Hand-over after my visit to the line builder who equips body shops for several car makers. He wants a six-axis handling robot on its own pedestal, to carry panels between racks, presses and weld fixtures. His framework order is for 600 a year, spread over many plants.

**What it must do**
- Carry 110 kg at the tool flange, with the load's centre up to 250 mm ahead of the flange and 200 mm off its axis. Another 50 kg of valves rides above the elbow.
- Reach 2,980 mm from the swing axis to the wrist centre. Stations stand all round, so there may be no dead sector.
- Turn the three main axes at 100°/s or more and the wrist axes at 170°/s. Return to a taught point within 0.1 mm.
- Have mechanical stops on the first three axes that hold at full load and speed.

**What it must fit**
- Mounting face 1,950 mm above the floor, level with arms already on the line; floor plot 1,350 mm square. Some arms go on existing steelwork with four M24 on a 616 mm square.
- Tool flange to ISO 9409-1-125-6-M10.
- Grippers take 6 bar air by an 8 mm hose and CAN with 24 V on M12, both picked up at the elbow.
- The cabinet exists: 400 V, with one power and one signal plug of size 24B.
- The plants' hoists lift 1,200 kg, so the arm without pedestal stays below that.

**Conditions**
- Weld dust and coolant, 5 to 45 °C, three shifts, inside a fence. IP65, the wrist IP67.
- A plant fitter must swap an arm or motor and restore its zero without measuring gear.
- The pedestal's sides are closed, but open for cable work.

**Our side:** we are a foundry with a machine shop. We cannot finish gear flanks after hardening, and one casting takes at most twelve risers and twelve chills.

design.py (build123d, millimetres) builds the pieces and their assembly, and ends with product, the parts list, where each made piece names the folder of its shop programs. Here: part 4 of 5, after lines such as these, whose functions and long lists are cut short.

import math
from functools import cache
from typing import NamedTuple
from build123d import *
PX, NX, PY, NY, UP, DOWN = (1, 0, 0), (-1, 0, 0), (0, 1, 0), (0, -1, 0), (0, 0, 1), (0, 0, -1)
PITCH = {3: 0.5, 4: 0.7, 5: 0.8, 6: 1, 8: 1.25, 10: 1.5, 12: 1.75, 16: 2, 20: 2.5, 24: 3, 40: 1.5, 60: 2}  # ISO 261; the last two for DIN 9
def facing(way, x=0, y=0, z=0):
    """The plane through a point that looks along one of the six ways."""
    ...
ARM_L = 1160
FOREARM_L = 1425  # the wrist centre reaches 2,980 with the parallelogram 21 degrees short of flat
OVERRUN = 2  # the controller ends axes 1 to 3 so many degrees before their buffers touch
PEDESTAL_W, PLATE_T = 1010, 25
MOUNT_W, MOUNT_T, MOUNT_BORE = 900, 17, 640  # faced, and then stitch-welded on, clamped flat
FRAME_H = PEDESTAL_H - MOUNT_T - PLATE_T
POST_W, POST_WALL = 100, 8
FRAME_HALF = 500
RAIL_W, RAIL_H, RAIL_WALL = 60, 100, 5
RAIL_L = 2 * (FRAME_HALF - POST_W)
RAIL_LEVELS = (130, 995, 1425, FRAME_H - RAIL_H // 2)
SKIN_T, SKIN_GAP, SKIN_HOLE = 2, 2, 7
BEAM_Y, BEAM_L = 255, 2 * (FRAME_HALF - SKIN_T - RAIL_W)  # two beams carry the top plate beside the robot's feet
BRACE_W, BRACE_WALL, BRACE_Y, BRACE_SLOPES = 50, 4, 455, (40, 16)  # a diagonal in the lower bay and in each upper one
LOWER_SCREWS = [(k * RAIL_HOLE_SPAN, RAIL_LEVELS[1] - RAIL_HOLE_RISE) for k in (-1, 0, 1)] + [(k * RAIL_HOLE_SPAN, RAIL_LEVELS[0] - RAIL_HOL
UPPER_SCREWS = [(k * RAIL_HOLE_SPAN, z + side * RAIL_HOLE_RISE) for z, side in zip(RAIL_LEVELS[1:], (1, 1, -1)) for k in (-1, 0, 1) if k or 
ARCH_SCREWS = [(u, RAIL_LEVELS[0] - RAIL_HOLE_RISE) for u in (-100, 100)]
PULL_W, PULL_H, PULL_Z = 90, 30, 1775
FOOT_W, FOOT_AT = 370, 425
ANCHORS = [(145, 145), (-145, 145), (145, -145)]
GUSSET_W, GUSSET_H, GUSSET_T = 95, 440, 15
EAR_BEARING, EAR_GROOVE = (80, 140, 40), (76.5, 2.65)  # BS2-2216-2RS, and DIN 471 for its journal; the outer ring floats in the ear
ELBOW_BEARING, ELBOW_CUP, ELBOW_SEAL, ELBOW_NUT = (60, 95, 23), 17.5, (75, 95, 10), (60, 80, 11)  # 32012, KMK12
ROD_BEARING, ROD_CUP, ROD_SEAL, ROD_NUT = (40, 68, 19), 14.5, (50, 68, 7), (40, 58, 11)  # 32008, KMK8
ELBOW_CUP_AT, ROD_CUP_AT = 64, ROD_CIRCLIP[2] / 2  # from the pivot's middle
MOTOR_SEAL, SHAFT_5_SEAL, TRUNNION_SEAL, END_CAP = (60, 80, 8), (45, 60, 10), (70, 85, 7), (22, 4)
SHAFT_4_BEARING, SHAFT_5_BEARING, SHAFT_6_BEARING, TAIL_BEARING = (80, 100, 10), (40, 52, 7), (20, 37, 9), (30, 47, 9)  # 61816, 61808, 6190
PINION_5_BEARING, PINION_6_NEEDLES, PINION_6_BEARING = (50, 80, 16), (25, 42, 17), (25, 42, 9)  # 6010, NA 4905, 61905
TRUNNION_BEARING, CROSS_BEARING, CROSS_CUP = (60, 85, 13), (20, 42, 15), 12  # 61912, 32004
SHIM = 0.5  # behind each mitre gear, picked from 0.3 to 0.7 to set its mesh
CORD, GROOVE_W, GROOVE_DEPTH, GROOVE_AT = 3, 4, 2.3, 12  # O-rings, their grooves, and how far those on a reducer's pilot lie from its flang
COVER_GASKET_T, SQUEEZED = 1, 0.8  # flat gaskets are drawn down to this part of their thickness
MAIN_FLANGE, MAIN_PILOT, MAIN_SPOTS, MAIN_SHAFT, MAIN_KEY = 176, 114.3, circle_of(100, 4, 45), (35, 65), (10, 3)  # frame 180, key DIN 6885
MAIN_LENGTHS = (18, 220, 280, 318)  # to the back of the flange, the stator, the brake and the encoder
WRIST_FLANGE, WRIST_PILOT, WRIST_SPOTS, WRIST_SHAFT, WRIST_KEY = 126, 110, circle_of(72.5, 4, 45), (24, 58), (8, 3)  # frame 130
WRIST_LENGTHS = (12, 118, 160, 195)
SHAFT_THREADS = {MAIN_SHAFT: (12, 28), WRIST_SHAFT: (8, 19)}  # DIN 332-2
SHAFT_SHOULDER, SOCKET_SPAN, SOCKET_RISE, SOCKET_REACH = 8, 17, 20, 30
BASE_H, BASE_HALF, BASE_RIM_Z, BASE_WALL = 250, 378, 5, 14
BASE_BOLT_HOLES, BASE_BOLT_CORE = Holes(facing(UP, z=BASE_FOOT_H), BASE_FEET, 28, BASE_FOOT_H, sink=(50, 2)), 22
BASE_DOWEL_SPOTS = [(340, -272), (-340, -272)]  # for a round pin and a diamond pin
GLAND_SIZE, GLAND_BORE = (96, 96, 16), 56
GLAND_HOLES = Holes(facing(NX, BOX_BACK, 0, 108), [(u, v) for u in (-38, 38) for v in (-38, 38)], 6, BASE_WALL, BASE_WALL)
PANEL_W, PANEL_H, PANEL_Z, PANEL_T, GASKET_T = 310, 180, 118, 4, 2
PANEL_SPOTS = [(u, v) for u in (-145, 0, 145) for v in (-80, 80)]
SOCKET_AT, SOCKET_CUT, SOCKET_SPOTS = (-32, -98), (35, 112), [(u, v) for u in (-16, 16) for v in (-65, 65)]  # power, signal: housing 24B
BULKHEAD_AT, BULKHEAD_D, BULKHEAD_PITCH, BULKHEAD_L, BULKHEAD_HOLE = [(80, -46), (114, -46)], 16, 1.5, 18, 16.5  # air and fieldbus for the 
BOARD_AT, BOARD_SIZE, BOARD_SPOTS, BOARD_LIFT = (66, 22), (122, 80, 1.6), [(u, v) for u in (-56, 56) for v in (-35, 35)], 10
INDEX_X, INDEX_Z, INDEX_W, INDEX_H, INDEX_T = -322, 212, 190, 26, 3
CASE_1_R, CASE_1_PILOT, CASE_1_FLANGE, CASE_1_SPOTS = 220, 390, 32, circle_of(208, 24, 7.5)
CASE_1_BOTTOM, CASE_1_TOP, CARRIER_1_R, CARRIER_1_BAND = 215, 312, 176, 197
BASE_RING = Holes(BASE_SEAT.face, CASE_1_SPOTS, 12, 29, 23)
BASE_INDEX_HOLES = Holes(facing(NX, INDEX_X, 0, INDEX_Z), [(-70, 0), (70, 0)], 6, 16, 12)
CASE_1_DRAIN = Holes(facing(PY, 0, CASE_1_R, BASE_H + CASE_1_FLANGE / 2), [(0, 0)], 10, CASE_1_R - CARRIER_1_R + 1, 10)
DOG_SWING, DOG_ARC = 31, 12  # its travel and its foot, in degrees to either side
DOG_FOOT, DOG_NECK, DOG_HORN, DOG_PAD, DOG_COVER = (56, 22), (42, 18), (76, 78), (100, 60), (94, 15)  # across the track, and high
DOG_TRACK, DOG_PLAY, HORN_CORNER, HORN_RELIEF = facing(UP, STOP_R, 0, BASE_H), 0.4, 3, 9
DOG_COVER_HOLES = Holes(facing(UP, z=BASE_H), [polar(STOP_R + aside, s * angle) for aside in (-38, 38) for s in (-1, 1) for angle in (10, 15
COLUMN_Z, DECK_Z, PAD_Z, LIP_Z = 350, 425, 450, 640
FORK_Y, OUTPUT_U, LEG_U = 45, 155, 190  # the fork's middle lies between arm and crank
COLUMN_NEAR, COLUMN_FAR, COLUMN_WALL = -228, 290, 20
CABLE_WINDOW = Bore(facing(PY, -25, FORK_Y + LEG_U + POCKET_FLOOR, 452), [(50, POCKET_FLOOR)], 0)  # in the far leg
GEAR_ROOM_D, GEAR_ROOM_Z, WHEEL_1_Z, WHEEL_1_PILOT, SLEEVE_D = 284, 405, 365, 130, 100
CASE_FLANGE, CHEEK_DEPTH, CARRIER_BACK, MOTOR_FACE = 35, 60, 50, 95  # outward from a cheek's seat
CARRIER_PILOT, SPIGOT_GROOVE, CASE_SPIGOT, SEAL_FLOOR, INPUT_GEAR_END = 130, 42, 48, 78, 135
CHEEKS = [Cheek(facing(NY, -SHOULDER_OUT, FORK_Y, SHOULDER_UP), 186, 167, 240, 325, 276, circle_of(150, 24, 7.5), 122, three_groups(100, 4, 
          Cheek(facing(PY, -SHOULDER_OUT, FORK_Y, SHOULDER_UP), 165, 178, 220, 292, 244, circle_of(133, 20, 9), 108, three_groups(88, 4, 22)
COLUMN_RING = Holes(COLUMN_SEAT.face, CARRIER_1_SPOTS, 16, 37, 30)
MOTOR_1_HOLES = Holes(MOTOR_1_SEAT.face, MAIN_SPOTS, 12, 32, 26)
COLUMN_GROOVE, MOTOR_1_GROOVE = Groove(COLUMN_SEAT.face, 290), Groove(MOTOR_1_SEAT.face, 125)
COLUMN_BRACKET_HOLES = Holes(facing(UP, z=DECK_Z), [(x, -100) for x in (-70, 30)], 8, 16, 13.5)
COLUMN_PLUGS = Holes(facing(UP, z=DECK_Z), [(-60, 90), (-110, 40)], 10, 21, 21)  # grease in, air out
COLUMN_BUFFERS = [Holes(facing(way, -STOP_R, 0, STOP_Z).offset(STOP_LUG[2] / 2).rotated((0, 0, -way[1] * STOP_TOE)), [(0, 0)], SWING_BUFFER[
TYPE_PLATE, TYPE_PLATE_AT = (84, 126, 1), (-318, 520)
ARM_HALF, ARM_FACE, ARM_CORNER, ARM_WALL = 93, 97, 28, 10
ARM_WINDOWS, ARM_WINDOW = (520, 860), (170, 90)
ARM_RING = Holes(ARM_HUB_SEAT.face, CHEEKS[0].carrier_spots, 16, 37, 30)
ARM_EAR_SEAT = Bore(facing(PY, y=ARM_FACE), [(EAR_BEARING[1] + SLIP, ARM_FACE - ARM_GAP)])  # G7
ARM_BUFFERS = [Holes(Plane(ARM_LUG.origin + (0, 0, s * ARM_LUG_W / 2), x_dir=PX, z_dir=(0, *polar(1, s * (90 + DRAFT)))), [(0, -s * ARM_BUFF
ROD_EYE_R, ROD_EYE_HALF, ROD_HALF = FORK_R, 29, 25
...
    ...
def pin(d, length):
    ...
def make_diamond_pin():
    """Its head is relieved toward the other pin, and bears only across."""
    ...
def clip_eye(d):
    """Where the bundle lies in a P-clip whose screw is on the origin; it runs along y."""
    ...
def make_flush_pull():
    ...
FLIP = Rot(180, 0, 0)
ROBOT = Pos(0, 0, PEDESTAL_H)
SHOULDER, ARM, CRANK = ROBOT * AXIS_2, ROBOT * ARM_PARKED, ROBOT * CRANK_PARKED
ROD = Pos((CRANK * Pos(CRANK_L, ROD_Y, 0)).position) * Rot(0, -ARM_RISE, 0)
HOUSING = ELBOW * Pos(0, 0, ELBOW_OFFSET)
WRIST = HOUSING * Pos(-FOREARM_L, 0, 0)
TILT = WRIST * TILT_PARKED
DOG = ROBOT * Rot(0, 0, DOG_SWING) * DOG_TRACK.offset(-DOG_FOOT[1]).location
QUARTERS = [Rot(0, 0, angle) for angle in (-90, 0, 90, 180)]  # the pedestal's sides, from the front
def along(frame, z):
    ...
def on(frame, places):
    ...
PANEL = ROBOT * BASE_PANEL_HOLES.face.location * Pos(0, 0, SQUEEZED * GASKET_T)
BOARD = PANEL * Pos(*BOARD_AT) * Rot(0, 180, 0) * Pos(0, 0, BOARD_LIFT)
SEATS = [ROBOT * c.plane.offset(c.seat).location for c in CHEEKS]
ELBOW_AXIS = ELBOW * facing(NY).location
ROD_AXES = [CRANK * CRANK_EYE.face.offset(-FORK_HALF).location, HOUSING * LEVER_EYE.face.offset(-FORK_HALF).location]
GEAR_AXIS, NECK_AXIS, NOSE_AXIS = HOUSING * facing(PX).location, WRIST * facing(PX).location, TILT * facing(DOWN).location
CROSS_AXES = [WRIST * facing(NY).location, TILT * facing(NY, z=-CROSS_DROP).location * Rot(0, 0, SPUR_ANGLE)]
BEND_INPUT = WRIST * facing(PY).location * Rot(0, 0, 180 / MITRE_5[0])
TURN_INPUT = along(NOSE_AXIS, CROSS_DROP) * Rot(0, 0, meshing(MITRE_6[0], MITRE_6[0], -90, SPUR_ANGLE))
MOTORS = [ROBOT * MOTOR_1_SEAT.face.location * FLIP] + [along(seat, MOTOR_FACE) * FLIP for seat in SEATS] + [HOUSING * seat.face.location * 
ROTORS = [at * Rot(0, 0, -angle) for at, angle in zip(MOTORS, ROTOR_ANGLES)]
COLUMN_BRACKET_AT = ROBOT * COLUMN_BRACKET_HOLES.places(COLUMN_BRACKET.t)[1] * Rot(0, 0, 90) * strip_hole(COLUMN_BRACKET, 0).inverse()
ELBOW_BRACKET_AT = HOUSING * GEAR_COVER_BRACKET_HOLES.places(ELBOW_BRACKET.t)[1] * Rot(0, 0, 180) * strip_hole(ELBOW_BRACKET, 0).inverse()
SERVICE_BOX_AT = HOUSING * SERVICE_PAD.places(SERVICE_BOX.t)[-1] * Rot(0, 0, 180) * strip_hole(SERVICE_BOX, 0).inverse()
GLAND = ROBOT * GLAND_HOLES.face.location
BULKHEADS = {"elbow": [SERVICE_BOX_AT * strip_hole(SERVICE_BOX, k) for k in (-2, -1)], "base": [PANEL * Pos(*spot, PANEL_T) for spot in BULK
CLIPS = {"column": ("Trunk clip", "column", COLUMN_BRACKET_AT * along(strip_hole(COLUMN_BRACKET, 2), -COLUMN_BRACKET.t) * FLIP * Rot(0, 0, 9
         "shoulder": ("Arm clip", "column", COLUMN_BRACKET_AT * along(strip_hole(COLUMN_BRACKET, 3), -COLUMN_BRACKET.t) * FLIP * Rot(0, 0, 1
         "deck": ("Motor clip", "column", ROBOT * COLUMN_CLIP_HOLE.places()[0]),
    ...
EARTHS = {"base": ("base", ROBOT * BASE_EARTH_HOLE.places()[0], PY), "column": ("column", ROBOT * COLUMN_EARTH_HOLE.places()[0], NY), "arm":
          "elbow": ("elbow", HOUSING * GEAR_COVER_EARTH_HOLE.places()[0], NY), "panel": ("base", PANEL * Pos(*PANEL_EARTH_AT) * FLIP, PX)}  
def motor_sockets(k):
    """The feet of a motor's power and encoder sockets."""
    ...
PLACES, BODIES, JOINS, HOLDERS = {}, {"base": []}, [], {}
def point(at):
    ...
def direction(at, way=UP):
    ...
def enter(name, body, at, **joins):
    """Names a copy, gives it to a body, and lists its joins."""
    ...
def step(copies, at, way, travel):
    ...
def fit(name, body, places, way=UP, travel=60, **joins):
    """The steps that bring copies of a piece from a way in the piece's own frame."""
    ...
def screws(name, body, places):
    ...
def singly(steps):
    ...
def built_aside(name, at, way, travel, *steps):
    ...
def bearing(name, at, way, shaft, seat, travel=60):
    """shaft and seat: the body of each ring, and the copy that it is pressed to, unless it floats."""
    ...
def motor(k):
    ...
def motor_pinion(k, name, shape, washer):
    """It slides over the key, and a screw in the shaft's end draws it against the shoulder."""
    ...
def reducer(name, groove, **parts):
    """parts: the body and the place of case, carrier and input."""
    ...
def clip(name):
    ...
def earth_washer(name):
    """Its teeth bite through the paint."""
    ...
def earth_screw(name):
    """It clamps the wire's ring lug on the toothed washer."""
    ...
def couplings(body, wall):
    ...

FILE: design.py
def pedestal_steps():
    post, face = FRAME_HALF - POST_W / 2, facing(NY, y=SKIN_T - FRAME_HALF).location
    steps = [{"put": [enter("Pedestal top", "base", Pos(0, 0, FRAME_H))]}] + fit("Post", "base", [q * Pos(post, -post, PLATE_T) for q in QUARTERS], DOWN, weld="Pedestal top-1")
    for k, q in enumerate(QUARTERS):
        here, before = f"Post-{k + 1}", f"Post-{(k - 1) % 4 + 1}"
        corner = q * Rot(0, 0, -90)
        foot = corner * Pos(FOOT_AT, FOOT_AT)
        rails = [q * Plane((-RAIL_L / 2, SKIN_T + RAIL_W / 2 - FRAME_HALF, z), x_dir=UP, z_dir=PX).location for z in RAIL_LEVELS]
        steps += fit("Rail", "base", rails[:-1], PY, 100, weld=[here, before]) + fit("Rail", "base", rails[-1], PY, 100, weld=[here, before, "Pedestal top-1"])
        steps += fit("Pedestal foot", "base", foot, DOWN, weld=here)
        steps += fit("Gusset", "base", [corner * Pos(post, post, PLATE_T) * Rot(0, 0, a) * facing(NY, POST_W / 2, GUSSET_T / 2).location for a in (0, 90)], PX, 150, weld=[here, f"Pedestal foot-{k + 1}"])
    steps += fit("Beam", "base", [Plane((-BEAM_L / 2, y, RAIL_LEVELS[-1]), x_dir=UP, z_dir=PX).location for y in (-BEAM_Y, BEAM_Y)], NX, 120, weld=["Pedestal top-1", "Rail-4", "Rail-12"])
    for k, q in enumerate(QUARTERS):
        for bay, (name, slope, turn) in enumerate((("Lower brace", BRACE_SLOPES[0], 0), ("Upper brace", BRACE_SLOPES[1], 180), ("Upper brace", BRACE_SLOPES[1], 0))):
            middle = q * Pos(0, -BRACE_Y, sum(RAIL_LEVELS[bay:bay + 2]) / 2) * Rot(0, 0, turn) * Rot(0, slope - 90, 0)
            steps += fit(name, "base", along(middle, -brace_length(slope) / 2), PY if turn else NY, 100, weld=[f"Post-{k + 1}", f"Post-{(k - 1) % 4 + 1}"])
    steps += fit("Mounting plate", "base", along(ROBOT, -MOUNT_T), weld="Pedestal top-1")
    steps += fit("Cable panel", "base", QUARTERS[0] * face) + fit("Lower panel", "base", [q * face for q in QUARTERS[1:]])
    steps += fit("Access panel", "base", QUARTERS[0] * face) + fit("Upper panel", "base", [q * face for q in QUARTERS[1:]])
    steps += fit("Panel screw", "base", [q * face * Pos(*spot, SKIN_T) for q in QUARTERS for spot in LOWER_SCREWS + UPPER_SCREWS + ARCH_SCREWS * (q is QUARTERS[0])], travel=30)
    steps += fit("Flush pull", "base", QUARTERS[0] * face * Pos(0, PULL_Z, SKIN_T), snap="Access panel-1")
    anchors = [foot * Pos(*spot) for foot in PLACES["Pedestal foot"] for spot in ANCHORS]
    return steps + sum((fit(name, "base", [along(at, z) for at in anchors]) for name, z in (("Anchor stud", 0), ("Anchor washer", PLATE_T), ("Anchor nut", PLATE_T + WASHERS["Anchor washer"][2]))), [])


def connector_panel_steps():
    face = along(PANEL, PANEL_T)
    return fit("Panel gasket", "base", along(PANEL, -SQUEEZED * GASKET_T)) + built_aside(
        "connector panel", PANEL, UP, 60,
        fit("Connector panel", "base", PANEL),
        fit("Power socket", "base", face * Pos(SOCKET_AT[0], 0)), fit("Signal socket", "base", face * Pos(SOCKET_AT[1], 0)), couplings("base", PANEL_T), earth_washer("panel"), earth_screw("panel"),
        screws("Socket screw", "base", on(PANEL, panel_threads()[0].places(4))),
        fit("Standoff", "base", [BOARD * Pos(*spot, -BOARD_LIFT) for spot in BOARD_SPOTS]),
        fit("Interface board", "base", BOARD),
        screws("Board screw", "base", [BOARD * Pos(*spot, BOARD_SIZE[2]) for spot in BOARD_SPOTS]),
    ) + screws("Connector panel screw", "base", [face * Pos(*spot) for spot in PANEL_SPOTS])


def stop_dog_steps():
    """The dog is laid into the open half of its track, and slid under the cover of the other."""
    track = ROBOT * DOG_TRACK.location
    far = fit("Dog cover", "base", track)
    dog = fit("Stop dog", "stop dog", DOG)[0] | {"turn": {"at": point(ROBOT), "axis": DOWN, "angle": 2 * DOG_SWING - OVERRUN}}
    return far + [dog] + fit("Dog cover", "base", along(track, DOG_COVER[1]) * FLIP, DOWN) + screws("Dog cover screw", "base", on(ROBOT, DOG_COVER_HOLES.places(DOG_COVER[1])))


def swing_steps():
    return sum([
        fit("Base", "base", ROBOT), earth_washer("base"),
        stop_dog_steps(),
        fit("Index plate", "base", ROBOT * BASE_INDEX_HOLES.face.location), screws("Plate screw", "base", on(ROBOT, BASE_INDEX_HOLES.places(INDEX_T))),
        built_aside("swing reducer", ROBOT, UP, 80,
                    reducer("Swing", BASE_H - GROOVE_AT, case=("base", ROBOT), carrier=("column", ROBOT), input=("centre wheel", ROBOT)),
                    fit("Centre wheel", "centre wheel", along(ROBOT, WHEEL_1_Z)),
                    screws("Centre wheel screw", "centre wheel", on(along(ROBOT, WHEEL_1_Z), WHEEL_1_HOLES.places()))),
        screws("Swing case screw", "base", on(ROBOT, BASE_RING.places(CASE_1_FLANGE))),
        built_aside("column", ROBOT, UP, 120, fit("Column", "column", ROBOT), fit("Column O-ring", "column", ROBOT * COLUMN_GROOVE.seat())),
        screws("Carrier screw", "column", on(ROBOT, COLUMN_RING.places(COLUMN_Z - CASE_1_BOTTOM))),
        built_aside("cable sleeve", ROBOT, UP, 260, fit("Cable sleeve", "column", ROBOT, press="Column-1"), fit("Sleeve O-ring", "column", along(ROBOT, SLEEVE_GROOVE), DOWN)),
        fit("Sleeve guard", "column", [along(ROBOT, CABLE_SLEEVE.outside[-1][1]), along(ROBOT, CABLE_SLEEVE.start) * FLIP], travel=30, press="Cable sleeve-1", snap="Cable sleeve-1"),
        fit("Window guard", "column", ROBOT * CABLE_WINDOW.face.location, press="Column-1"),
        fit("Flange O-ring", "column", ROBOT * MOTOR_1_GROOVE.seat()),
        built_aside("motor 1", MOTORS[0], DOWN, 120, motor(0), motor_pinion(0, "Swing", PINION_1, "Swing pinion washer")),
        screws("Main motor screw", "column", on(ROBOT, MOTOR_1_HOLES.places(MAIN_LENGTHS[0]))),
        fit("Grease plug", "column", on(ROBOT, COLUMN_PLUGS.places())), fit("Grease plug", "base", on(ROBOT, CASE_1_DRAIN.places())),
        fit("Swing buffer", "column", [ROBOT * holes.places()[0] for holes in COLUMN_BUFFERS], travel=30),
        fit("Type plate", "column", ROBOT * facing(NY, TYPE_PLATE_AT[0], COLUMN_NEAR, TYPE_PLATE_AT[1]).location, glue="Column-1"),
        fit("Column bracket", "column", COLUMN_BRACKET_AT, travel=300), screws("Bracket screw", "column", on(ROBOT, COLUMN_BRACKET_HOLES.places(COLUMN_BRACKET.t))), earth_washer("column"),
    ], [])


def pivot_bearings(name, axis, link, seat, body, half, cup, number=1):
    """Two taper roller bearings back to back in a link's eye, with a spacer between, each behind a lip seal."""
    sides = []
    for side in (axis, axis * FLIP):
        at = along(side, cup)
        sides.append(step([enter(f"{name} bearing cup", link, at, press=seat), enter(f"{name} bearing cone", body, at, press=f"{name} pin-{number}")], at, UP, 60)
                     + fit(f"{name} seal", link, along(side, half) * FLIP, DOWN, press=seat))
    return sides[0] + fit(f"{name} spacer", body, axis, DOWN, 2 * half) + sides[1]


def pivot_pin(name, axis, body, ears, holes, sleeve, nut):
    steps = fit(f"{name} pin", body, axis, travel=-3 * sleeve.start, press=ears)
    return (steps + screws(f"{name} pin screw", body, on(axis, holes.seats()))
            + fit(f"{name} sleeve", body, axis, DOWN, sleeve.outside[-1][1] - sleeve.start + 20, press=[ears, *steps[0]["put"]]) + fit(f"{name} lock nut", body, along(axis, sleeve.start - nut[2]), DOWN, 30))


def shoulder_steps():
    steps = built_aside(
        "lower arm", ROBOT, UP, 450,
        fit("Lower arm", "lower arm", ARM), earth_washer("arm"), fit("Buffer", "lower arm", [ARM * holes.places()[0] for holes in ARM_BUFFERS], travel=30),
        pivot_bearings("Elbow", ELBOW_AXIS, "lower arm", "Lower arm-1", "elbow", ARM_FACE, ELBOW_CUP_AT),
        built_aside("crank", ROBOT, PY, 120, fit("Crank", "crank", CRANK), fit("Buffer", "crank", on(CRANK, CRANK_BUFFER.places()), travel=30), fit("Stretch buffer", "crank", on(CRANK, STRETCH_BUFFER.places()), travel=30),
                    bearing("Ear bearing", ARM * ARM_EAR_SEAT.face.offset(-EAR_BEARING[2]).location, DOWN, ("crank", "Crank-1"), ("lower arm",)), fit("Ear circlip", "crank", CRANK * JOURNAL_GROOVE.location),
                    built_aside("link rod", CRANK, PX, 130, fit("Link rod", "link rod", ROD), fit("Rod circlip", "link rod", [along(axis, -ROD_CUP_AT) for axis in ROD_AXES]),
                                *[pivot_bearings("Rod", axis, "link rod", "Link rod-1", body, ROD_EYE_HALF, ROD_CUP_AT, n) for axis, body, n in zip(ROD_AXES, ("crank", "elbow"), (1, 2))]),
                    pivot_pin("Rod", ROD_AXES[0], "crank", "Crank-1", ROD_PIN_HOLES, ROD_SLEEVE, ROD_NUT)))
    for k, name, link, bolt in ((0, "Arm", "lower arm", "Carrier screw"), (1, "Crank", "crank", "Crank carrier screw")):
        seat, rotor, flange = SEATS[k], f"rotor {k + 2}", f"{name} motor flange"
        steps += built_aside(f"{name} reducer".lower(), seat, UP, 180, reducer(name, -GROOVE_AT, case=("column", seat), carrier=(link, (ARM, CRANK)[k] * SHOULDER.inverse() * seat)))
        steps += screws(bolt, link, on((ARM, CRANK)[k], (ARM_RING, CRANK_RING)[k].places(CHEEKS[k].seat + CARRIER_BACK - OUTPUT_U)))
        steps += fit(f"{name} O-ring", "column", along(seat, SPIGOT_GROOVE))
        steps += built_aside(flange.lower(), seat, UP, 60, fit(flange, "column", seat), fit("Motor seal", "column", along(seat, SEAL_FLOOR) * FLIP, press=f"{flange}-1"), fit("Grease plug", "column", on(seat, FLANGE_PLUGS.places())))
        steps += screws("Motor flange screw", "column", on(seat, FLANGE_RINGS[k].seats()))
        steps += fit("Flange O-ring", "column", seat * FLANGE_GROOVE.seat())
        steps += built_aside(f"motor {k + 2}", seat, UP, 180, motor(k + 1), fit(f"{name} input gear", rotor, ROTORS[k + 1], travel=90), screws("Input gear screw", rotor, along(ROTORS[k + 1], INPUT_GEAR_END)))
        steps += screws("Main motor screw", "column", on(seat, FLANGE_MOTOR_HOLES.places(MAIN_LENGTHS[0])))
    return steps


def cross_key(k, seat):
    return fit("Key", f"cross shaft {k + 1}", CROSS_AXES[k] * key_seat(KEY_SINK, *CROSS_KEY_AT[seat]), travel=10, press=f"Cross shaft-{k + 1}")


def cross_shaft(k):
    body = f"cross shaft {k + 1}"
    return fit("Cross shaft", body, CROSS_AXES[k]) + fit("Small shim", body, along(CROSS_AXES[k], SHOULDER_6 - SHIM), DOWN) + cross_key(k, 0)


def cross_bearing(k, n, body, seat):
    """The inner (0) or the outer (1) bearing of a cross shaft; both go in from the spur gear's side."""
    at = along(CROSS_AXES[k], CROSS_CUPS[n]) * (FLIP, Location())[n]
    return step([enter("Cross bearing cup", body, at, press=seat), enter("Cross bearing cone", f"cross shaft {k + 1}", at, press=f"Cross shaft-{k + 1}")], CROSS_AXES[k], UP, 80)


def cross_closing(k, body, seat):
    """What follows the inner bearing: both circlips, the spacer and the outer bearing."""
    clips = [along(CROSS_AXES[k], u) for u in (CROSS_CUPS[0], CROSS_CUPS[1] - BORE_CIRCLIP[2])]
    return singly(fit("Bore circlip", body, clips)) + fit("Cross spacer", f"cross shaft {k + 1}", CROSS_AXES[k]) + cross_bearing(k, 1, body, seat)


def cross_gear(k):
    body, end = f"cross shaft {k + 1}", along(CROSS_AXES[k], SPUR_TEETH.high)
    return (fit("Spur gear spacer", body, CROSS_AXES[k]) + cross_key(k, 1) + fit("Wrist spur gear", body, CROSS_AXES[k], press=f"Cross shaft-{k + 1}")
            + fit("Spur gear washer", body, end) + screws("Spur gear screw", body, along(end, WASHERS["Spur gear washer"][2])))

def wrist_steps():
    return built_aside(
        "wrist", WRIST, NX, 60,
        fit("Wrist housing", "forearm", WRIST), fit("Trunnion track", "forearm", CROSS_AXES[0], press="Wrist housing-1"), cross_bearing(0, 0, "forearm", "Wrist housing-1"),
        fit("Grease plug", "forearm", [WRIST * holes.seats()[0] for holes in BARREL_PLUGS]),
        built_aside("cross shaft", WRIST, PY, 260, cross_shaft(0), fit("Turn mitre gear", "cross shaft 1", CROSS_AXES[0], DOWN, press="Cross shaft-1")), cross_closing(0, "forearm", "Wrist housing-1"),
        built_aside("pinion cartridge", WRIST, PX, 260,
                    fit("Bend mitre pinion", "middle shaft", NECK_AXIS),
                    *[bearing("Bend pinion bearing", along(NECK_AXIS, CARTRIDGE.start + n * PINION_5_BEARING[2]), UP, ("middle shaft", "Bend mitre pinion-1"), ("forearm", "Pinion cartridge-1"), 80) for n in range(2)],
                    fit("Pinion circlip", "middle shaft", along(NECK_AXIS, CARTRIDGE.start + 2 * PINION_5_BEARING[2])),
                    bearing("Turn pinion bearing", along(NECK_AXIS, PINION_6_BACK), DOWN, ("inner shaft", "Turn mitre pinion-1"), ("middle shaft", "Bend mitre pinion-1")),
                    fit("Outer pinion spacer", "middle shaft", NECK_AXIS, DOWN), fit("Inner pinion spacer", "inner shaft", NECK_AXIS, DOWN),
                    bearing("Needle bearing", along(NECK_AXIS, PINION_6_SHOULDER), DOWN, ("inner shaft", "Turn mitre pinion-1"), ("middle shaft", "Bend mitre pinion-1")),
                    fit("Bore circlip", "middle shaft", along(NECK_AXIS, PINION_6_SHOULDER - BORE_CIRCLIP[2]), DOWN),
                    built_aside("turn mitre pinion", WRIST, NX, 80, fit("Turn mitre pinion", "inner shaft", NECK_AXIS),
                                fit("End cap", "inner shaft", along(NECK_AXIS, MITRE_PINION_6.inside[0][1]) * FLIP, press="Turn mitre pinion-1")),
                    fit("Pinion cartridge", "forearm", NECK_AXIS, travel=80),
                    fit("Cartridge shim", "forearm", WRIST * CARTRIDGE_SEAT.face.location, DOWN, 240), fit("Cartridge O-ring", "forearm", along(NECK_AXIS, CARTRIDGE_GROOVE), DOWN, 240)),
        screws("Cartridge screw", "forearm", on(NECK_AXIS, CARTRIDGE_HOLES.seats())),
        built_aside("bend reducer", WRIST, PY, 120,
                    reducer("Bend", DRUM_Y - GROOVE_AT, case=("forearm", WRIST * facing(PY).location), carrier=("tilting body", TILT * facing(PY).location), input=("bend input", BEND_INPUT)),
                    fit("Large shim", "bend input", along(BEND_INPUT, SHOULDER_5 - SHIM), DOWN),
                    fit("Bend key", "bend input", BEND_INPUT * key_seat(BEND_KEY_SINK, *BEND_KEY_AT), travel=10, press="Bend reducer input-1"),
                    fit("Bend mitre gear", "bend input", BEND_INPUT, DOWN, press="Bend reducer input-1")),
        screws("Bend case screw", "forearm", on(WRIST, DRUM_HOLES.places(CASE_5_FLANGE - 9))),
        built_aside("tilting body", TILT, NY, 260,
                    fit("Tilting body", "tilting body", TILT), fit("Trunnion seal", "tilting body", along(CROSS_AXES[0], CASE_IN + 1), press="Tilting body-1"),
                    built_aside("second cross shaft", TILT, NY, 120, cross_shaft(1), cross_bearing(1, 0, "tilting body", "Tilting body-1")), cross_closing(1, "tilting body", "Tilting body-1"),
                    [{"put": [enter("Turn mitre gear", "cross shaft 2", CROSS_AXES[1], press="Cross shaft-2")], "path": [[0, 22, 0], [0, 0, -120]]}],  # in by the nose, and drawn onto its shaft
                    built_aside("turn reducer", TILT, DOWN, 80,
                                reducer("Turn", NOSE_U - GROOVE_AT, case=("tilting body", NOSE_AXIS), carrier=("tool flange", NOSE_AXIS), input=("turn input", TURN_INPUT)),
                                fit("Small shim", "turn input", along(TURN_INPUT, SHOULDER_6 - SHIM), DOWN),
                                fit("Key", "turn input", TURN_INPUT * key_seat(KEY_SINK, *CROSS_KEY_AT[0]), travel=10, press="Turn reducer input-1"),
                                fit("Turn mitre gear", "turn input", TURN_INPUT, DOWN, press="Turn reducer input-1")),
                    screws("Turn case screw", "tilting body", on(TILT, NOSE_HOLES.places(CASE_6_FLANGE - 9)))),
        bearing("Trunnion bearing", along(CROSS_AXES[0], TRUNNION_SEAT), UP, ("forearm", "Wrist housing-1"), ("tilting body",)),
        fit("Trunnion circlip", "forearm", along(CROSS_AXES[0], TRUNNION_SEAT + TRUNNION_BEARING[2])),
        fit("Dowel", "tilting body", on(TILT, BRIDGE_DOWELS.places(-DOWEL[1] / 2)), press="Tilting body-1"),
        fit("Side plate", "tilting body", TILT, PY), screws("Side plate screw", "tilting body", on(TILT, SIDE_HOLES.seats())),
        cross_gear(0), cross_gear(1),
        fit("Wrist cover gasket", "tilting body", TILT * TILT_COVER_HOLES.face.location),
        fit("Wrist cover", "tilting body", TILT, NY), screws("Wrist cover screw", "tilting body", on(TILT, WRIST_COVER_HOLES.seats())),
        fit("Grease plug", "tilting body", [TILT * at for holes in (WRIST_COVER_PLUGS, *NOSE_PLUGS) for at in holes.seats()]), fit("Gauge cap", "tilting body", on(TILT, GAUGE_HOLE.places())),
        fit("Tool flange", "tool flange", NOSE_AXIS), screws("Tool flange screw", "tool flange", on(NOSE_AXIS, TOOL_SCREW_HOLES.seats())),
        fit("Dowel", "forearm", on(WRIST, NECK_DOWEL.places(-DOWEL[1] / 2)), press="Wrist housing-1"), fit("Flange O-ring", "forearm", WRIST * NECK_GROOVE.seat()))


def drive_shaft(name, stub, tips, on_tube, *on_end):
    body, tube = f"{name} shaft".lower(), f"{name} shaft tube-1"
    return built_aside(body, WRIST, PX, FOREARM_L + 200, fit(f"{name} shaft tube", body, along(NECK_AXIS, tips[0] + stub.outside[-2][1])), on_tube,
                       fit(f"{name} shaft end", body, [along(NECK_AXIS, tips[0]), along(NECK_AXIS, tips[1]) * FLIP], DOWN, weld=tube), *on_end)


def middle_shaft_steps():
    bush = fit("Steady bush", "middle shaft", along(NECK_AXIS, sum(STUB_6_TIPS) // 2), travel=TUBE_5_L // 2 + 20, glue="Middle shaft tube-1")
    track = fit("Seal track", "middle shaft", along(NECK_AXIS, STUB_5_TIPS[0] + STUB_5.outside[-2][1] + TRACK_AT), travel=300, press="Middle shaft tube-1")
    return drive_shaft("Middle", STUB_5, STUB_5_TIPS, bush + track,
                       bearing("Middle shaft bearing", along(GEAR_AXIS, SHAFT_5_SEAT), UP, ("middle shaft", "Middle shaft end-2"), ("outer shaft",)),
                       fit("Bend wheel", "middle shaft", GEAR_AXIS, press="Middle shaft end-2"))


def inner_shaft_steps():
    floor = along(GEAR_AXIS, GEAR_COVER_FLOOR)
    return drive_shaft("Inner", STUB_6, STUB_6_TIPS, [],
                       bearing("Inner shaft bearing", along(GEAR_AXIS, WHEEL_6.start - SHAFT_6_BEARING[2]), UP, ("inner shaft", "Inner shaft end-2"), ("middle shaft",)),
                       fit("Turn wheel", "inner shaft", GEAR_AXIS, press="Inner shaft end-2"),
                       fit("Turn wheel washer", "inner shaft", floor), screws("Turn wheel screw", "inner shaft", along(floor, WASHERS["Turn wheel washer"][2])),
                       bearing("Tail bearing", floor, UP, ("inner shaft", "Turn wheel-1"), ("elbow",)))


def forearm_steps():
    return built_aside(
        "forearm", HOUSING, UP, 300,
        fit("Elbow housing", "elbow", HOUSING), fit("Fold buffer", "elbow", on(HOUSING, FOLD_BUFFER.places())),
        built_aside("roll reducer", HOUSING, NX, 80, reducer("Roll", HOUSING_FRONT + GROOVE_AT, case=("elbow", GEAR_AXIS), carrier=("forearm", GEAR_AXIS), input=("outer shaft", GEAR_AXIS)),
                    fit("Middle shaft seal", "forearm", along(NECK_AXIS, TUBE_ROOT - 4), DOWN, press="Roll reducer carrier-1")),
        screws("Roll case screw", "elbow", on(HOUSING, HOUSING_RING.places(CASE_4_FLANGE))),
        built_aside("forearm tube", WRIST, NX, 60, fit("Forearm tube", "forearm", WRIST), fit("Tube O-ring", "forearm", WRIST * TUBE_GROOVE.seat())),
        screws("Tube screw", "forearm", [WRIST * at * FLIP for at in TUBE_HOLES[0].places(-TUBE_FLANGE_T)]),
        wrist_steps(), singly(screws("Neck screw", "forearm", [WRIST * at * FLIP for at in TUBE_HOLES[1].places(-TUBE_END_T)])),
        built_aside("outer shaft", HOUSING, PX, 220, fit("Outer shaft", "outer shaft", GEAR_AXIS),
                    bearing("Outer shaft bearing", along(GEAR_AXIS, HOUSING_BACK - SHAFT_4_BEARING[2]), DOWN, ("outer shaft", "Outer shaft-1"), ("elbow", "Elbow housing-1"), 220)),
        fit("Roll wheel", "outer shaft", GEAR_AXIS), fit("Wheel circlip", "outer shaft", along(GEAR_AXIS, SPLINE_4.high)),
        middle_shaft_steps(), inner_shaft_steps(),
        fit("Dowel", "elbow", on(HOUSING, HOUSING_DOWELS.places(-DOWEL[1] / 2)), press="Elbow housing-1"),
        fit("Gear cover", "elbow", HOUSING, PX, 130), screws("Gear cover screw", "elbow", on(HOUSING, GEAR_COVER_HOLES.seats())),
        fit("Grease plug", "elbow", on(HOUSING, GEAR_COVER_PLUGS.places())),
        fit("Elbow bracket", "elbow", ELBOW_BRACKET_AT), screws("Elbow fitting screw", "elbow", on(HOUSING, GEAR_COVER_BRACKET_HOLES.places(ELBOW_BRACKET.t))), earth_washer("elbow"),
        fit("Wrist motor O-ring", "elbow", [HOUSING * groove.seat() for groove in MOTOR_GROOVES]),
        *[built_aside(f"motor {k + 1}", HOUSING, PX, 140, motor(k), motor_pinion(k, name, PINIONS[k - 3], "Spur gear washer")) for k, name in enumerate(("Roll", "Bend", "Turn"), 3)],
        screws("Wrist motor screw", "elbow", [HOUSING * at for holes in MOTOR_HOLES for at in holes.places(WRIST_LENGTHS[0])]),
        built_aside("service hood", HOUSING, PY, 100, fit("Service hood", "elbow", SERVICE_BOX_AT), couplings("elbow", SERVICE_BOX.t)),
        screws("Elbow fitting screw", "elbow", on(HOUSING, SERVICE_PAD.places(SERVICE_BOX.t))))


def linkage_steps():
    cap = HOUSING * HOUSING_EYES[1].face.location
    return sum([
        pivot_pin("Elbow", ELBOW_AXIS, "elbow", "Elbow housing-1", ELBOW_PIN_HOLES, ELBOW_SLEEVE, ELBOW_NUT),
        fit("Elbow cap", "elbow", cap), screws("Elbow cap screw", "elbow", on(cap, ELBOW_CAP_HOLES.seats())),
        pivot_pin("Rod", ROD_AXES[1], "elbow", "Elbow housing-1", ROD_PIN_HOLES, ROD_SLEEVE, ROD_NUT),
    ], [])


def dressing_steps():
    """The harness is fed in from the open connector box. Then its earths are screwed down, and its clips and its gland are closed round it."""
    return sum([*(earth_screw(name) for name in EARTHS if name != "panel"), *map(clip, CLIPS),
                fit("Cable gland", "base", GLAND, travel=30), screws("Gland screw", "base", on(ROBOT, GLAND_HOLES.places(GLAND_SIZE[2])))], [])


def all_steps():
    feet, dowels = on(ROBOT, BASE_BOLT_HOLES.seats()), [ROBOT * Pos(*spot, -BASE_DOWEL[1] / 2) for spot in BASE_DOWEL_SPOTS]
    return sum([
        pedestal_steps(), fit("Base dowel", "base", dowels[0], press="Mounting plate-1"), fit("Diamond pin", "base", dowels[1], press="Mounting plate-1"),
        built_aside("robot", ROBOT, UP, 100, swing_steps(), shoulder_steps(), forearm_steps(), linkage_steps(), dressing_steps(), connector_panel_steps()),
        singly(fit("Base washer", "base", feet) + fit("Base bolt", "base", [along(at, WASHERS["Base washer"][2]) for at in feet], travel=BASE_BOLT_L + 20)),
    ], [])


# ================================================================ wiring
# The cabinet holds the six inverters, which limit each motor's current and heat, the fused 24 V outputs and the two-channel stop circuit, which cuts the inverters and drops the brakes.
# Motors: 3 x 400 V from the power socket, 13, 16 and 14 A for axes 1 to 3 and 5 A for axes 4 to 6 at their rated torques, by loose cores, which bear the twist of axis 1.
# Outside the castings the cores lie in closed polyurethane sleeves, and those of motors 2 and 3 in conduit. Each plug's gland grips and seals on that sheath.
# Earth: from the power socket's leading contacts, a core to each motor and a wire each to a screw on the panel, the base, the column, the lower arm and the gear cover.
# Brakes: 24 V, 1 A each, from the power socket, with a varistor in each motor. For rescue, a hand-held release unit with an enabling switch is plugged on in place of the cabinet.
# Encoders: 24 V, 0.2 A from the signal socket to the interface board, which gives each 5 V, 0.1 A, its RS-485 pair and the 3.6 V backup cell.
# Each winding's thermal protector reports over its encoder's pair.
# Screens: each goes by its drain wire to a pin at both ends. The board joins them, earths them to the panel by its brass standoffs, and passes them on to the cabinet.
# Gripper: air at 6 bar, and CAN with 24 V, 1.5 A on the pins of CiA 303-1, from couplings on the panel to couplings under the service hood.
# Every lead in the connector box lies in a loop, so that the panel comes 170 mm out for plugging and for a change of the cell.
def eye(name):
    piece, _, at = CLIPS[name]
    return {"by": HOLDERS[name], "after": HOLDERS[name], "at": point(at * clip_eye(CLIP_SIZES[piece])), "along": direction(at, PY)}


def mouth(k, n):
    at = motor_sockets(k)[n] * Pos(SOCKET_REACH, 0, SOCKET_RISE)
    return {"on": f"{'Main' if k < 3 else 'Wrist'} motor socket-{2 * (k % 3) + n + 1}", "by": ("M23 6", "M23 12")[n], "at": point(at), "out": direction(at, PX), "keyed": "by the cable's length and its coding ring"}


def socket_back(name, u, pins, amps):
    return {"on": "Connector panel-1", "drawn": f"{name} socket-1", "by": f"heavy-duty {pins}", "at": point(PANEL * Pos(u, 0, PANEL_T - 12)), "out": NX, "amps": amps}


def via(frame, *spots):
    return [point(frame * Pos(*spot)) for spot in spots]


def power_cores(k):
    size, amps = (4, (13, 16, 14)[k - 1]) if k <= 3 else (0.75, 5)
    cores = [(f"U{k}", size, "black", amps), (f"V{k}", size, "brown", amps), ("PE", size, "green-yellow", 0), (f"BRAKE{k}", 0.75, "red", 1), ("BRAKE_0V", 0.75, "blue", 1), (f"W{k}", size, "grey", amps)]
    return [[net, f"power.{6 * k - 5 + n}", f"motor {k}.{n + 1}", f"{mm2} mm2 {colour} PTFE flex 600 V", load] for n, (net, mm2, colour, load) in enumerate(cores)]


def signal_cable(start, end, nets, size, d, first=1, amps=0.1):
    """Its first pair is the supply."""
    paired = iter([["red", amps], ["black", amps]] + [[colour, 0.1] for colour in ("white", "blue", "green", "yellow", "grey", "pink")])
    cores = [[net, str(first + n), str(n + 1)] + (["bare", 0] if net == "SCREEN" else next(paired)) for n, net in enumerate(nets)]
    return {"kind": f"{len(nets) - 1}x{size} screened torsion-rated robot cable, twisted pairs and drain wire", "d": d, "from": start, "to": end, "cores": cores}


def board_nets():
    """The nets on the pins of the interface board's plugs."""
    inlets = [["+24V", "GND"] + [f"DATA{k}_{side}" for k in axes for side in "AB"] for axes in ((1, 2, 3), (4, 5, 6))]
    outlets = [["+5V", "GND", f"DATA{k}_A", f"DATA{k}_B", "BACKUP", "GND"] for k in range(1, 7)]
    return {f"J{n}": nets + ["SCREEN"] for n, nets in enumerate(inlets + outlets, 1)}


def harnesses():
    nets, axes = board_nets(), range(1, 7)
    plugs = {ref: {"board": "Interface board-1", "ref": ref, "keyed": "by the cable's length"} for ref in nets}
    ends = {"power": socket_back("Power", SOCKET_AT[0], 42, 40)}
    for name, (_, at, way) in EARTHS.items():
        ends[f"{name} earth"] = {"on": HOLDERS[f"{name} earth"], "by": "ring M6", "at": point(along(at, WASHERS["Earth lock washer"][2])), "out": direction(at, way), "row": direction(at)}
    for k in axes:
        ends |= {f"motor {k}": mouth(k - 1, 0), f"encoder {k}": mouth(k - 1, 1), f"J{k + 2}": plugs[f"J{k + 2}"]}
    for n, (body, places) in enumerate(BULKHEADS.items(), 1):
        for (name, by), at in zip((("air", "fitting"), ("fieldbus", "M12 5")), places):
            ends[f"{body} {name}"] = {"on": f"{name.capitalize()} coupling-{n}", "by": by, "at": point(along(at, -BULKHEAD_L)), "out": direction(at, DOWN)}
    holds = {name: eye(name) for name in CLIPS} | {"base": {"by": "Cable gland-1", "after": "Cable gland-1", "at": point(along(GLAND, GLAND_SIZE[2] / 2)), "along": NX}}
    loops = ((4, "motor", 430, 590, -45, -95), (4, "encoder", 365, 565, -45, -110), (5, "motor", 445, 590, 30, -95), (5, "encoder", 380, 565, 30, -110), (6, "motor", 520, 610, -17, -50), (6, "encoder", 500, 595, 17, -50))
    in_box = [{"via": ["base", 400, *via(ROBOT, (275, -15, 65), (305, -90, 50), (330, -120, 115), (355, -70, 150)), "power"], "cover": "ties"},
              ["base earth", 380, *via(ROBOT, (270, -125, 185), (320, -50, 195), (350, 0, 150)), "power"], ["power", 150, "panel earth"],
              ["base", 385, *via(ROBOT, (270, 15, 150), (290, 85, 165), (305, 130, 95), (345, 105, 50)), "base air"],
              ["base", 360, *via(ROBOT, (260, -10, 160), (270, 60, 190), (285, 125, 150), (310, 125, 85)), "base fieldbus"],
              *[["base", length, *via(ROBOT * Pos(7 * k, 0, 0), (250, 20, 60), (275, 85, 50), (300, 115, 115), (325, 90, 170)), f"J{k + 2}"] for k, length in zip(axes, (400, 410, 420, 375, 390, 400))]]
    braided = [["base", 1160, *via(ROBOT, (90, -70, 10), (-40, -70, 30), (0, 0, 260), (0, 0, 430)), "column"],
               ["column", 215, "shoulder"], ["shoulder", 880, *via(SHOULDER, (80, -10, -150), (10, 0, -65)), *via(ARM, (130, 0, 0)), "arm"]]
    branches = [["column", 275, *via(ROBOT, (-8, -25, 690), (-35, -85, 730)), "leg"],
                ["column", 260, *via(ROBOT, (-20, 10, 670), (-75, 10, 655)), "bracket"], ["bracket", 290, *via(ROBOT, (-88, 25, 460), (-45, 130, 448)), "deck"]]  # it crosses the deck under the link rod's swing
    feeds = [["leg", 515, *via(ROBOT, (-75, -330, 700), (-170, -510, 705)), "motor 2"], ["deck", 665, *via(ROBOT, (-25, 300, 452), (-45, 450, 520), (-150, 590, 670)), "motor 3"]]
    sleeved = [["column", 225, *via(ROBOT, (-15, 50, 705)), "motor 1"],
               ["arm", 1020, *via(ARM, (ARM_WINDOWS[1], -10, -90), (ARM_L, -35, -110)), "elbow"],
               ["elbow", 480, *via(HOUSING, (400, 40, -165), (390, 190, -150), (340, 222, -85)), "service"]]
    tails = [["column", 205, *via(ROBOT, (-15, 50, 675)), "encoder 1"], ["leg", 480, *via(ROBOT, (-85, -330, 690), (-180, -480, 700)), "encoder 2"],
             ["deck", 640, *via(ROBOT, (-25, 300, 452), (-50, 440, 520), (-155, 560, 670)), "encoder 3"],
             *[["elbow", length, *via(HOUSING, (520, y, -160), (x, y, z)), f"{end} {k}"] for k, end, length, x, y, z in loops],
             ["column", 365, *via(ROBOT, (10, 35, 665), (25, 70, 540)), "column earth"], ["arm", 260, *via(ARM, (660, 10, 10)), "arm earth"], ["elbow", 310, *via(HOUSING, (375, 0, -150), (305, 10, -110)), "elbow earth"],
             ["service", 150, "elbow air"], ["service", 110, "elbow fieldbus"]]
    runs = in_box + [{"via": run, "cover": cover} for cover, group in (("braid", braided), ("sleeve", sleeved), ("conduit 12", branches), ("conduit 10", feeds)) for run in group]
    runs += [{"via": run, "cover": "sleeve"} if run[-1].startswith("motor") else run for run in tails]
    earths = [["PE", f"power.{n}", f"{name} earth.1", "4 mm2 green-yellow PTFE flex 600 V"] for n, name in enumerate(EARTHS, 37)]
    gripper = [{"kind": "PU hose 8x5.5", "d": 8, "from": "base air", "to": "elbow air"}, signal_cable("base fieldbus", "elbow fieldbus", ["SCREEN", "TOOL_24V", "TOOL_0V", "CAN_H", "CAN_L"], 0.25, 5.3, amps=1.5)]
    return [{"name": "Robot", "after": "Rod lock nut-2", "ends": ends, "holds": holds, "runs": runs, "wires": [core for k in axes for core in power_cores(k)] + earths,
             "cables": [signal_cable(f"J{k + 2}", f"encoder {k}", nets[f"J{k + 2}"], 0.14, 5) for k in axes] + gripper},
            {"name": "Signal inlet", "after": "Board screw-1", "ends": {"signal": socket_back("Signal", SOCKET_AT[1], 24, 16), "J1": plugs["J1"], "J2": plugs["J2"]},
             "runs": [["signal", 235, "J1"], ["signal", 200, "J2"]], "cables": [signal_cable("signal", ref, nets[ref], 0.25, 6.6, first) for ref, first in (("J1", 1), ("J2", 13))]}]


# ================================================================ the product
RED, PALE, BLACK = "#c8202c paint", "#d9d7d2 paint", "#1b1b1d paint"
SCREW_FINISHES = dict.fromkeys(("Swing case screw", "Motor flange screw", "Roll case screw", "Neck screw", "Elbow pin screw", "Elbow cap screw", "Wrist cover screw", "Side plate screw"), RED) | {"Main motor screw": "zinc steel"}
MADE = {("ductile iron", RED): ["Base", "Column", "Lower arm", "Crank", "Link rod", "Arm motor flange", "Crank motor flange"],
        ("aluminium A356", RED): ["Elbow housing", "Gear cover", "Forearm tube", "Wrist housing", "Tilting body", "Side plate", "Wrist cover"],  # in the T6 temper
        ("aluminium 6061-T6", RED): ["Elbow cap"],
        ("aluminium 5052-H32", "aluminium"): ["Type plate"],
        ("alloy steel 42CrMo4", RED): ["Elbow pin", "Rod pin"],
        ("alloy steel 42CrMo4", "steel"): ["Elbow sleeve", "Rod sleeve", "Outer shaft", "Cross shaft", "Spur gear spacer", "Cross spacer", "Inner pinion spacer", "Outer pinion spacer", "Rod spacer", "Elbow spacer"],
        ("bearing steel 100Cr6", "steel"): ["Seal track", "Trunnion track"],
        ("alloy steel 42CrMo4", "blackened steel"): ["Tool flange", "Stop dog"],
        ("case-hardening steel 16MnCr5", "steel"): ["Centre wheel", "Swing pinion", "Roll pinion", "Bend pinion", "Turn pinion", "Roll wheel", "Bend wheel", "Turn wheel", "Wrist spur gear",
                                                    "Bend mitre pinion", "Bend mitre gear", "Turn mitre pinion", "Turn mitre gear", "Middle shaft end", "Inner shaft end"],
        ("structural steel S355", "steel"): ["Cable sleeve", "Pinion cartridge", "Middle shaft tube", "Inner shaft tube"],
        ("mild steel S235", PALE): ["Pedestal top", "Mounting plate", "Pedestal foot", "Gusset", "Post", "Rail", "Beam", "Lower brace", "Upper brace", "Index plate"],
        ("mild steel S235", RED): ["Column bracket", "Elbow bracket", "Service hood"],
        ("structural steel S355", RED): ["Dog cover"],
        ("mild steel S235", BLACK): ["Connector panel"],
        ("phosphor bronze", "bronze"): ["Steady bush"],
        ("acetal (POM)", "black plastic"): ["Sleeve guard", "Window guard"],
        ("steel DC01", "steel"): ["Cartridge shim"],
        ("steel DC01", PALE): ["Lower panel", "Upper panel", "Cable panel", "Access panel"],
        ("rubber NBR", "black rubber"): ["Panel gasket", "Wrist cover gasket"],
        ("FR4", "green plastic"): ["Interface board"]}


def thread(d, pitch, start, end, male=False):
    return {"male": male, "d": d, "pitch": pitch, "from": [0, 0, start], "to": [0, 0, end]}


def shaft_thread(shaft):
    d, depth = SHAFT_THREADS[shaft]
    return [thread(d, PITCH[d], shaft[1], shaft[1] - depth)]


def tapped(holes, pitch=None):
    return [{"male": False, "d": holes.d, "pitch": pitch or PITCH[holes.d], "from": point(at), "to": point(along(at, -holes.thread))} for at in holes.places()]


def unit(name, bought, **parts):
    """The parts of one bought unit, each with its grams, finish and threads."""
    return {f"{name} {part}".replace("_", " "): {"bought": bought, "material": "steel", **dict(zip(("grams", "finish", "threads"), data))} for part, data in parts.items()}

def pieces():
    listed = {name: {"folder": name.lower().replace(" ", "_"), "material": material, "finish": finish} for (material, finish), names in MADE.items() for name in names}
    for name, shape, nut in (("Elbow", ELBOW_PIN, ELBOW_NUT), ("Rod", ROD_PIN, ROD_NUT)):
        d, pitch = nut[0], PITCH[nut[0]]
        listed[f"{name} pin"]["threads"] = [thread(d, pitch, shape.start, shape.outside[0][1], True)]
        listed[f"{name} lock nut"] = {"bought": f"slotted lock nut with locking insert KMK{d // 5} M{d}x{pitch}", "material": "steel", "finish": "blackened steel", "threads": [thread(d, pitch, 0, nut[2])]}
    listed |= unit("Main motor", "AC servo motor, frame 180, 400 V 5.5 kW, to 4500 rpm, 32 N m and 18 A at stall, with 24 V 45 N m brake and varistor, absolute encoder, thermal protector and oil seal on the shaft", stator=(15500, BLACK),
                   rotor=(6500, "steel", shaft_thread(MAIN_SHAFT)), brake=(3200, BLACK), encoder=(800, BLACK), socket=(80, "zinc steel"))
    listed |= unit("Wrist motor", "AC servo motor, frame 130, 400 V 2 kW, 8.5 N m and 5 A at stall, with 24 V 12 N m brake and varistor, absolute encoder, thermal protector and oil seal on the shaft", stator=(4900, BLACK),
                   rotor=(2000, "steel", shaft_thread(WRIST_SHAFT)), brake=(1400, BLACK), encoder=(500, BLACK), socket=(80, "zinc steel"))
    listed |= unit("Swing reducer", "hollow cycloidal reducer, 3100 N m, 45:1", case=(24000, RED, tapped(CASE_1_DRAIN, 1)), carrier=(52000, "steel"), input=(3000, "steel", tapped(swing_input())))
    listed |= unit("Arm", "cycloidal reducer, 4900 N m, 211:1", reducer_case=(17000, RED), reducer_carrier=(38000, "blackened steel"), input_gear=(1400, "steel"))
    listed |= unit("Crank", "cycloidal reducer, 3700 N m, 185:1", reducer_case=(12000, RED), reducer_carrier=(28000, "blackened steel"), input_gear=(1400, "steel"))
    listed |= unit("Roll reducer", "hollow cycloidal reducer, 1170 N m, 35:1, main bearings for a tilting moment of 3900 N m, and 7800 in a stop", case=(10000, RED), carrier=(16000, "steel", tapped(roll_output())), input=(1600, "steel"))
    listed |= unit("Bend reducer", "cycloidal reducer, 780 N m, 35:1", case=(3600, RED), carrier=(6000, "steel", tapped(bend_output())), input=(600, "steel"))
    listed |= unit("Turn reducer", "cycloidal reducer, 410 N m, 30:1", case=(3600, "blackened steel"), carrier=(3800, "steel", tapped(turn_output())), input=(250, "steel"))
    for name, (number, (d, outer, width), grams) in BEARINGS.items():
        listed |= unit(name, f"sealed ball bearing {number}, {d} x {outer} x {width}", inner_ring=(0.35 * grams, "steel"), outer_ring=(0.65 * grams, "steel"))
    listed |= unit("Ear bearing", "sealed spherical roller bearing BS2-2216-2RS, 80 x 140 x 40", inner_ring=(1450, "steel"), outer_ring=(950, "steel"))
    listed |= unit("Elbow bearing", "taper roller bearing 32012, 60 x 95 x 23", cone=(400, "steel"), cup=(190, "steel"))
    listed |= unit("Rod bearing", "taper roller bearing 32008, 40 x 68 x 19", cone=(185, "steel"), cup=(90, "steel"))
    listed |= unit("Cross bearing", "taper roller bearing 32004, 20 x 42 x 15", cone=(62, "steel"), cup=(36, "steel"))
    listed |= unit("Needle bearing", "needle roller bearing NA 4905, 25 x 42 x 17", inner_ring=(28, "steel"), outer_ring=(60, "steel"))
    listed |= {name: {"bought": "rotary shaft seal {} x {} x {}, type A, {}".format(*size, rubber), "material": f"rubber {rubber}", "finish": "black rubber"}
               for name, size, rubber in (("Motor seal", MOTOR_SEAL, "FKM"), ("Middle shaft seal", SHAFT_5_SEAL, "NBR"), ("Trunnion seal", TRUNNION_SEAL, "NBR"), ("Elbow seal", ELBOW_SEAL, "NBR"), ("Rod seal", ROD_SEAL, "NBR"))}
    listed |= {name: {"bought": f"ORING {d:g}x{CORD}"} for name, d in O_RINGS.items()}
    listed |= {name: {"bought": f"ISO4762 M{d}x{length}", "finish": SCREW_FINISHES.get(name, "blackened steel")} for name, (d, length) in SCREWS.items()}
    listed |= {name: {"bought": f"cushioned cable clamp, bundle {d} mm, M6", "material": "steel", "finish": "black rubber"} for name, d in CLIP_SIZES.items()}
    listed |= {name: {"bought": bought, "material": "spring steel", "finish": "blackened steel", "flexible": True}
               for name, bought in (("Wheel circlip", "shaft circlip DIN 471 65 x 2.5"), ("Pinion circlip", "shaft circlip DIN 471 50 x 2"), ("Trunnion circlip", "shaft circlip DIN 471 60 x 2"), ("Bore circlip", "bore circlip DIN 472 42 x 1.75"),
                                    ("Rod circlip", "bore circlip DIN 472 68 x 2.5"), ("Ear circlip", "shaft circlip DIN 471 80 x 2.5"))}
    through_wall = [thread(BULKHEAD_D, BULKHEAD_PITCH, 0, -BULKHEAD_L, True)]
    return listed | {
        "Panel screw": {"bought": "ISO7380 M5x8"},
        "Base bolt": {"bought": f"ISO4017 M24x{BASE_BOLT_L}"},
        "Base washer": {"bought": "ISO7089 M24"},
        "Anchor stud": {"bought": "resin anchor stud M20", "material": "steel", "finish": "zinc steel", "threads": [thread(20, 2.5, 0, ANCHOR_L, True)]},  # its part in the floor is left off
        "Anchor nut": {"bought": "ISO4032 M20"},
        "Anchor washer": {"bought": "large washer ISO7093 M20, 60 x 4", "material": "steel", "finish": "zinc steel"},
        "Spur gear washer": {"bought": "shaft end washer M8, 30 x 4", "material": "steel", "finish": "zinc steel"},
        "Swing pinion washer": {"bought": "shaft end washer M12, 44 x 4", "material": "steel", "finish": "zinc steel"},
        "Turn wheel washer": {"bought": "shaft end washer M6, 22 x 2", "material": "steel", "finish": "zinc steel"},
        "Small shim": {"bought": f"shim ring DIN988 17 x 24 x {SHIM}", "material": "steel", "finish": "steel"},
        "Large shim": {"bought": f"shim ring DIN988 25 x 35 x {SHIM}", "material": "steel", "finish": "steel"},
        "End cap": {"bought": "sealing end cap {} x {}, NBR on steel".format(*END_CAP), "material": "rubber NBR", "finish": "black rubber"},
        "Earth lock washer": {"bought": "toothed lock washer DIN6797 A 6.4", "material": "spring steel", "finish": "zinc steel"},  # drawn without its teeth
        "Dowel": {"bought": "ISO2338 {}x{}".format(*DOWEL)},
        "Base dowel": {"bought": "ISO2338 {}x{}".format(*BASE_DOWEL)},
        "Diamond pin": {"bought": "diamond locating pin {} m6 x {}, hardened".format(*BASE_DOWEL), "material": "steel", "finish": "steel"},
        "Key": {"bought": "parallel key DIN6885 A 5 x 5 x 16, steel C45", "material": "steel", "finish": "steel"},
        "Bend key": {"bought": "parallel key DIN6885 A 8 x 7 x 18, steel C45", "material": "steel", "finish": "steel"},
        "Grease plug": {"bought": "screw plug DIN908 M10x1 with bonded seal, steel, hexagon socket 5", "material": "steel", "finish": "zinc steel", "threads": [thread(10, 1, 0, -8, True)]},
        "Swing buffer": {"bought": "solid polyurethane stop buffer 80 x 80, 95 Shore A, stud M12", "material": "rubber", "finish": "black rubber", "grams": 600, "threads": [thread(12, 1.75, 0, -18, True)]},
        "Buffer": {"bought": "solid polyurethane stop buffer 60 x 30, 95 Shore A, stud M10", "material": "rubber", "finish": "black rubber", "grams": 160, "threads": [thread(10, 1.5, 0, -15, True)]},
        "Stretch buffer": {"bought": "hard rubber stop buffer 50 x 30, stud M10", "material": "rubber", "finish": "black rubber", "grams": 110, "threads": [thread(10, 1.5, 0, -15, True)]},
        "Fold buffer": {"bought": "hard rubber stop buffer 50 x 40, stud M10", "material": "rubber", "finish": "black rubber", "grams": 140, "threads": [thread(10, 1.5, 0, -15, True)]},
        "Gauge cap": {"bought": "screw-in protective cap 18 x 10, M6", "material": "rubber", "finish": "black rubber", "grams": 8, "threads": [thread(6, 1, 0, -9, True)]},
        "Standoff": {"bought": "male-female hexagon standoff M3 x 10 + 4", "material": "brass", "finish": "brass", "threads": [thread(3, 0.5, 0, -PANEL_T, True), thread(3, 0.5, BOARD_LIFT, BOARD_LIFT - 7)]},
        "Power socket": {"bought": "heavy-duty bulkhead socket 24B, modular, 500 V, 18 pins of 40 A and 24 of 16 A, with leading earth contacts", "material": "aluminium", "finish": "grey paint", "grams": 340},
        "Signal socket": {"bought": "heavy-duty bulkhead socket 24B, 24 pins, 500 V 16 A", "material": "aluminium", "finish": "grey paint", "grams": 300},
        "Air coupling": {"bought": "push-in bulkhead union for 8 mm hose, M16x1.5, 10 bar", "material": "brass", "finish": "zinc steel", "threads": through_wall},
        "Fieldbus coupling": {"bought": "screened M12 panel feed-through, A-coded, 5 pins, 60 V 4 A, IP67, M16x1.5", "material": "brass", "finish": "zinc steel", "grams": 30, "threads": through_wall},
        "Coupling nut": {"bought": "bulkhead lock nut M16x1.5, 19 across flats", "material": "brass", "finish": "zinc steel", "threads": [thread(BULKHEAD_D, BULKHEAD_PITCH, 0, 5)]},
        "Cable gland": {"bought": "split cable entry gland 96 x 96 with strain relief and flange seal, IP65", "material": "PA6-GF30", "finish": "black plastic", "grams": 150},
        "Flush pull": {"bought": "snap-in flush pull 90 x 30", "material": "ABS", "finish": "dark grey plastic"}}


def hinge(name, on_body, moves, at, *limits):
    """A hinge about the z of a frame."""
    return {"name": name, "type": "hinge", "on": on_body, "moves": moves, "at": point(at), "axis": direction(at)} | ({"range": list(limits)} if limits else {})


def shaft(body, on_body, at):
    return hinge(body, on_body, body, at)


def stop(joint, at, *between):
    return {"joint": joint, "at": at, "between": list(between)}


def gears(follows, drive, ratio, *between, **more):
    return {"follows": follows, "drive": drive, "ratio": ratio, "between": list(between), **more}


def drive(k, rated, peak, speed, **more):
    size, n = ("Main", k) if k <= 3 else ("Wrist", k - 3)
    return {"joint": f"axis {k}", "by": [f"{size} motor stator-{n}", f"{size} motor rotor-{n}"], "rated": rated, "peak": peak, "speed": speed, "brake": True, **more}


def placed(name, piece):
    return [at * piece for at in PLACES[name]]


if __name__ == "__main__":
    order = all_steps()
    assembly = Compound(children=[
        *placed("Pedestal top", make_pedestal_top()),  # Pedestal top
        *placed("Mounting plate", make_mounting_plate()),  # Mounting plate
        *placed("Post", make_post()),  # Post
        *placed("Rail", make_rail()),  # Rail
        *placed("Beam", make_beam()),  # Beam
        *placed("Lower brace", make_lower_brace()),  # Lower brace
        *placed("Upper brace", make_upper_brace()),  # Upper brace
        *placed("Pedestal foot", make_pedestal_foot()),  # Pedestal foot
        *placed("Gusset", make_gusset()),  # Gusset
        *placed("Cable panel", make_cable_panel()),  # Cable panel
        *placed("Lower panel", make_lower_panel()),  # Lower panel
        *placed("Access panel", make_access_panel()),  # Access panel
        *placed("Upper panel", make_upper_panel()),  # Upper panel
        *placed("Panel screw", make_button_screw()),  # Panel screw
        *placed("Flush pull", make_flush_pull()),  # Flush pull
        *placed("Anchor stud", pin(20, ANCHOR_L)),  # Anchor stud
        *placed("Anchor washer", ring(*WASHERS["Anchor washer"])),  # Anchor washer
        *placed("Anchor nut", hexagon(30, 18, 20, 0)),  # Anchor nut
        *placed("Base dowel", pin(*BASE_DOWEL)),  # Base dowel
        *placed("Diamond pin", make_diamond_pin()),  # Diamond pin
        *placed("Base", make_base()),  # Base
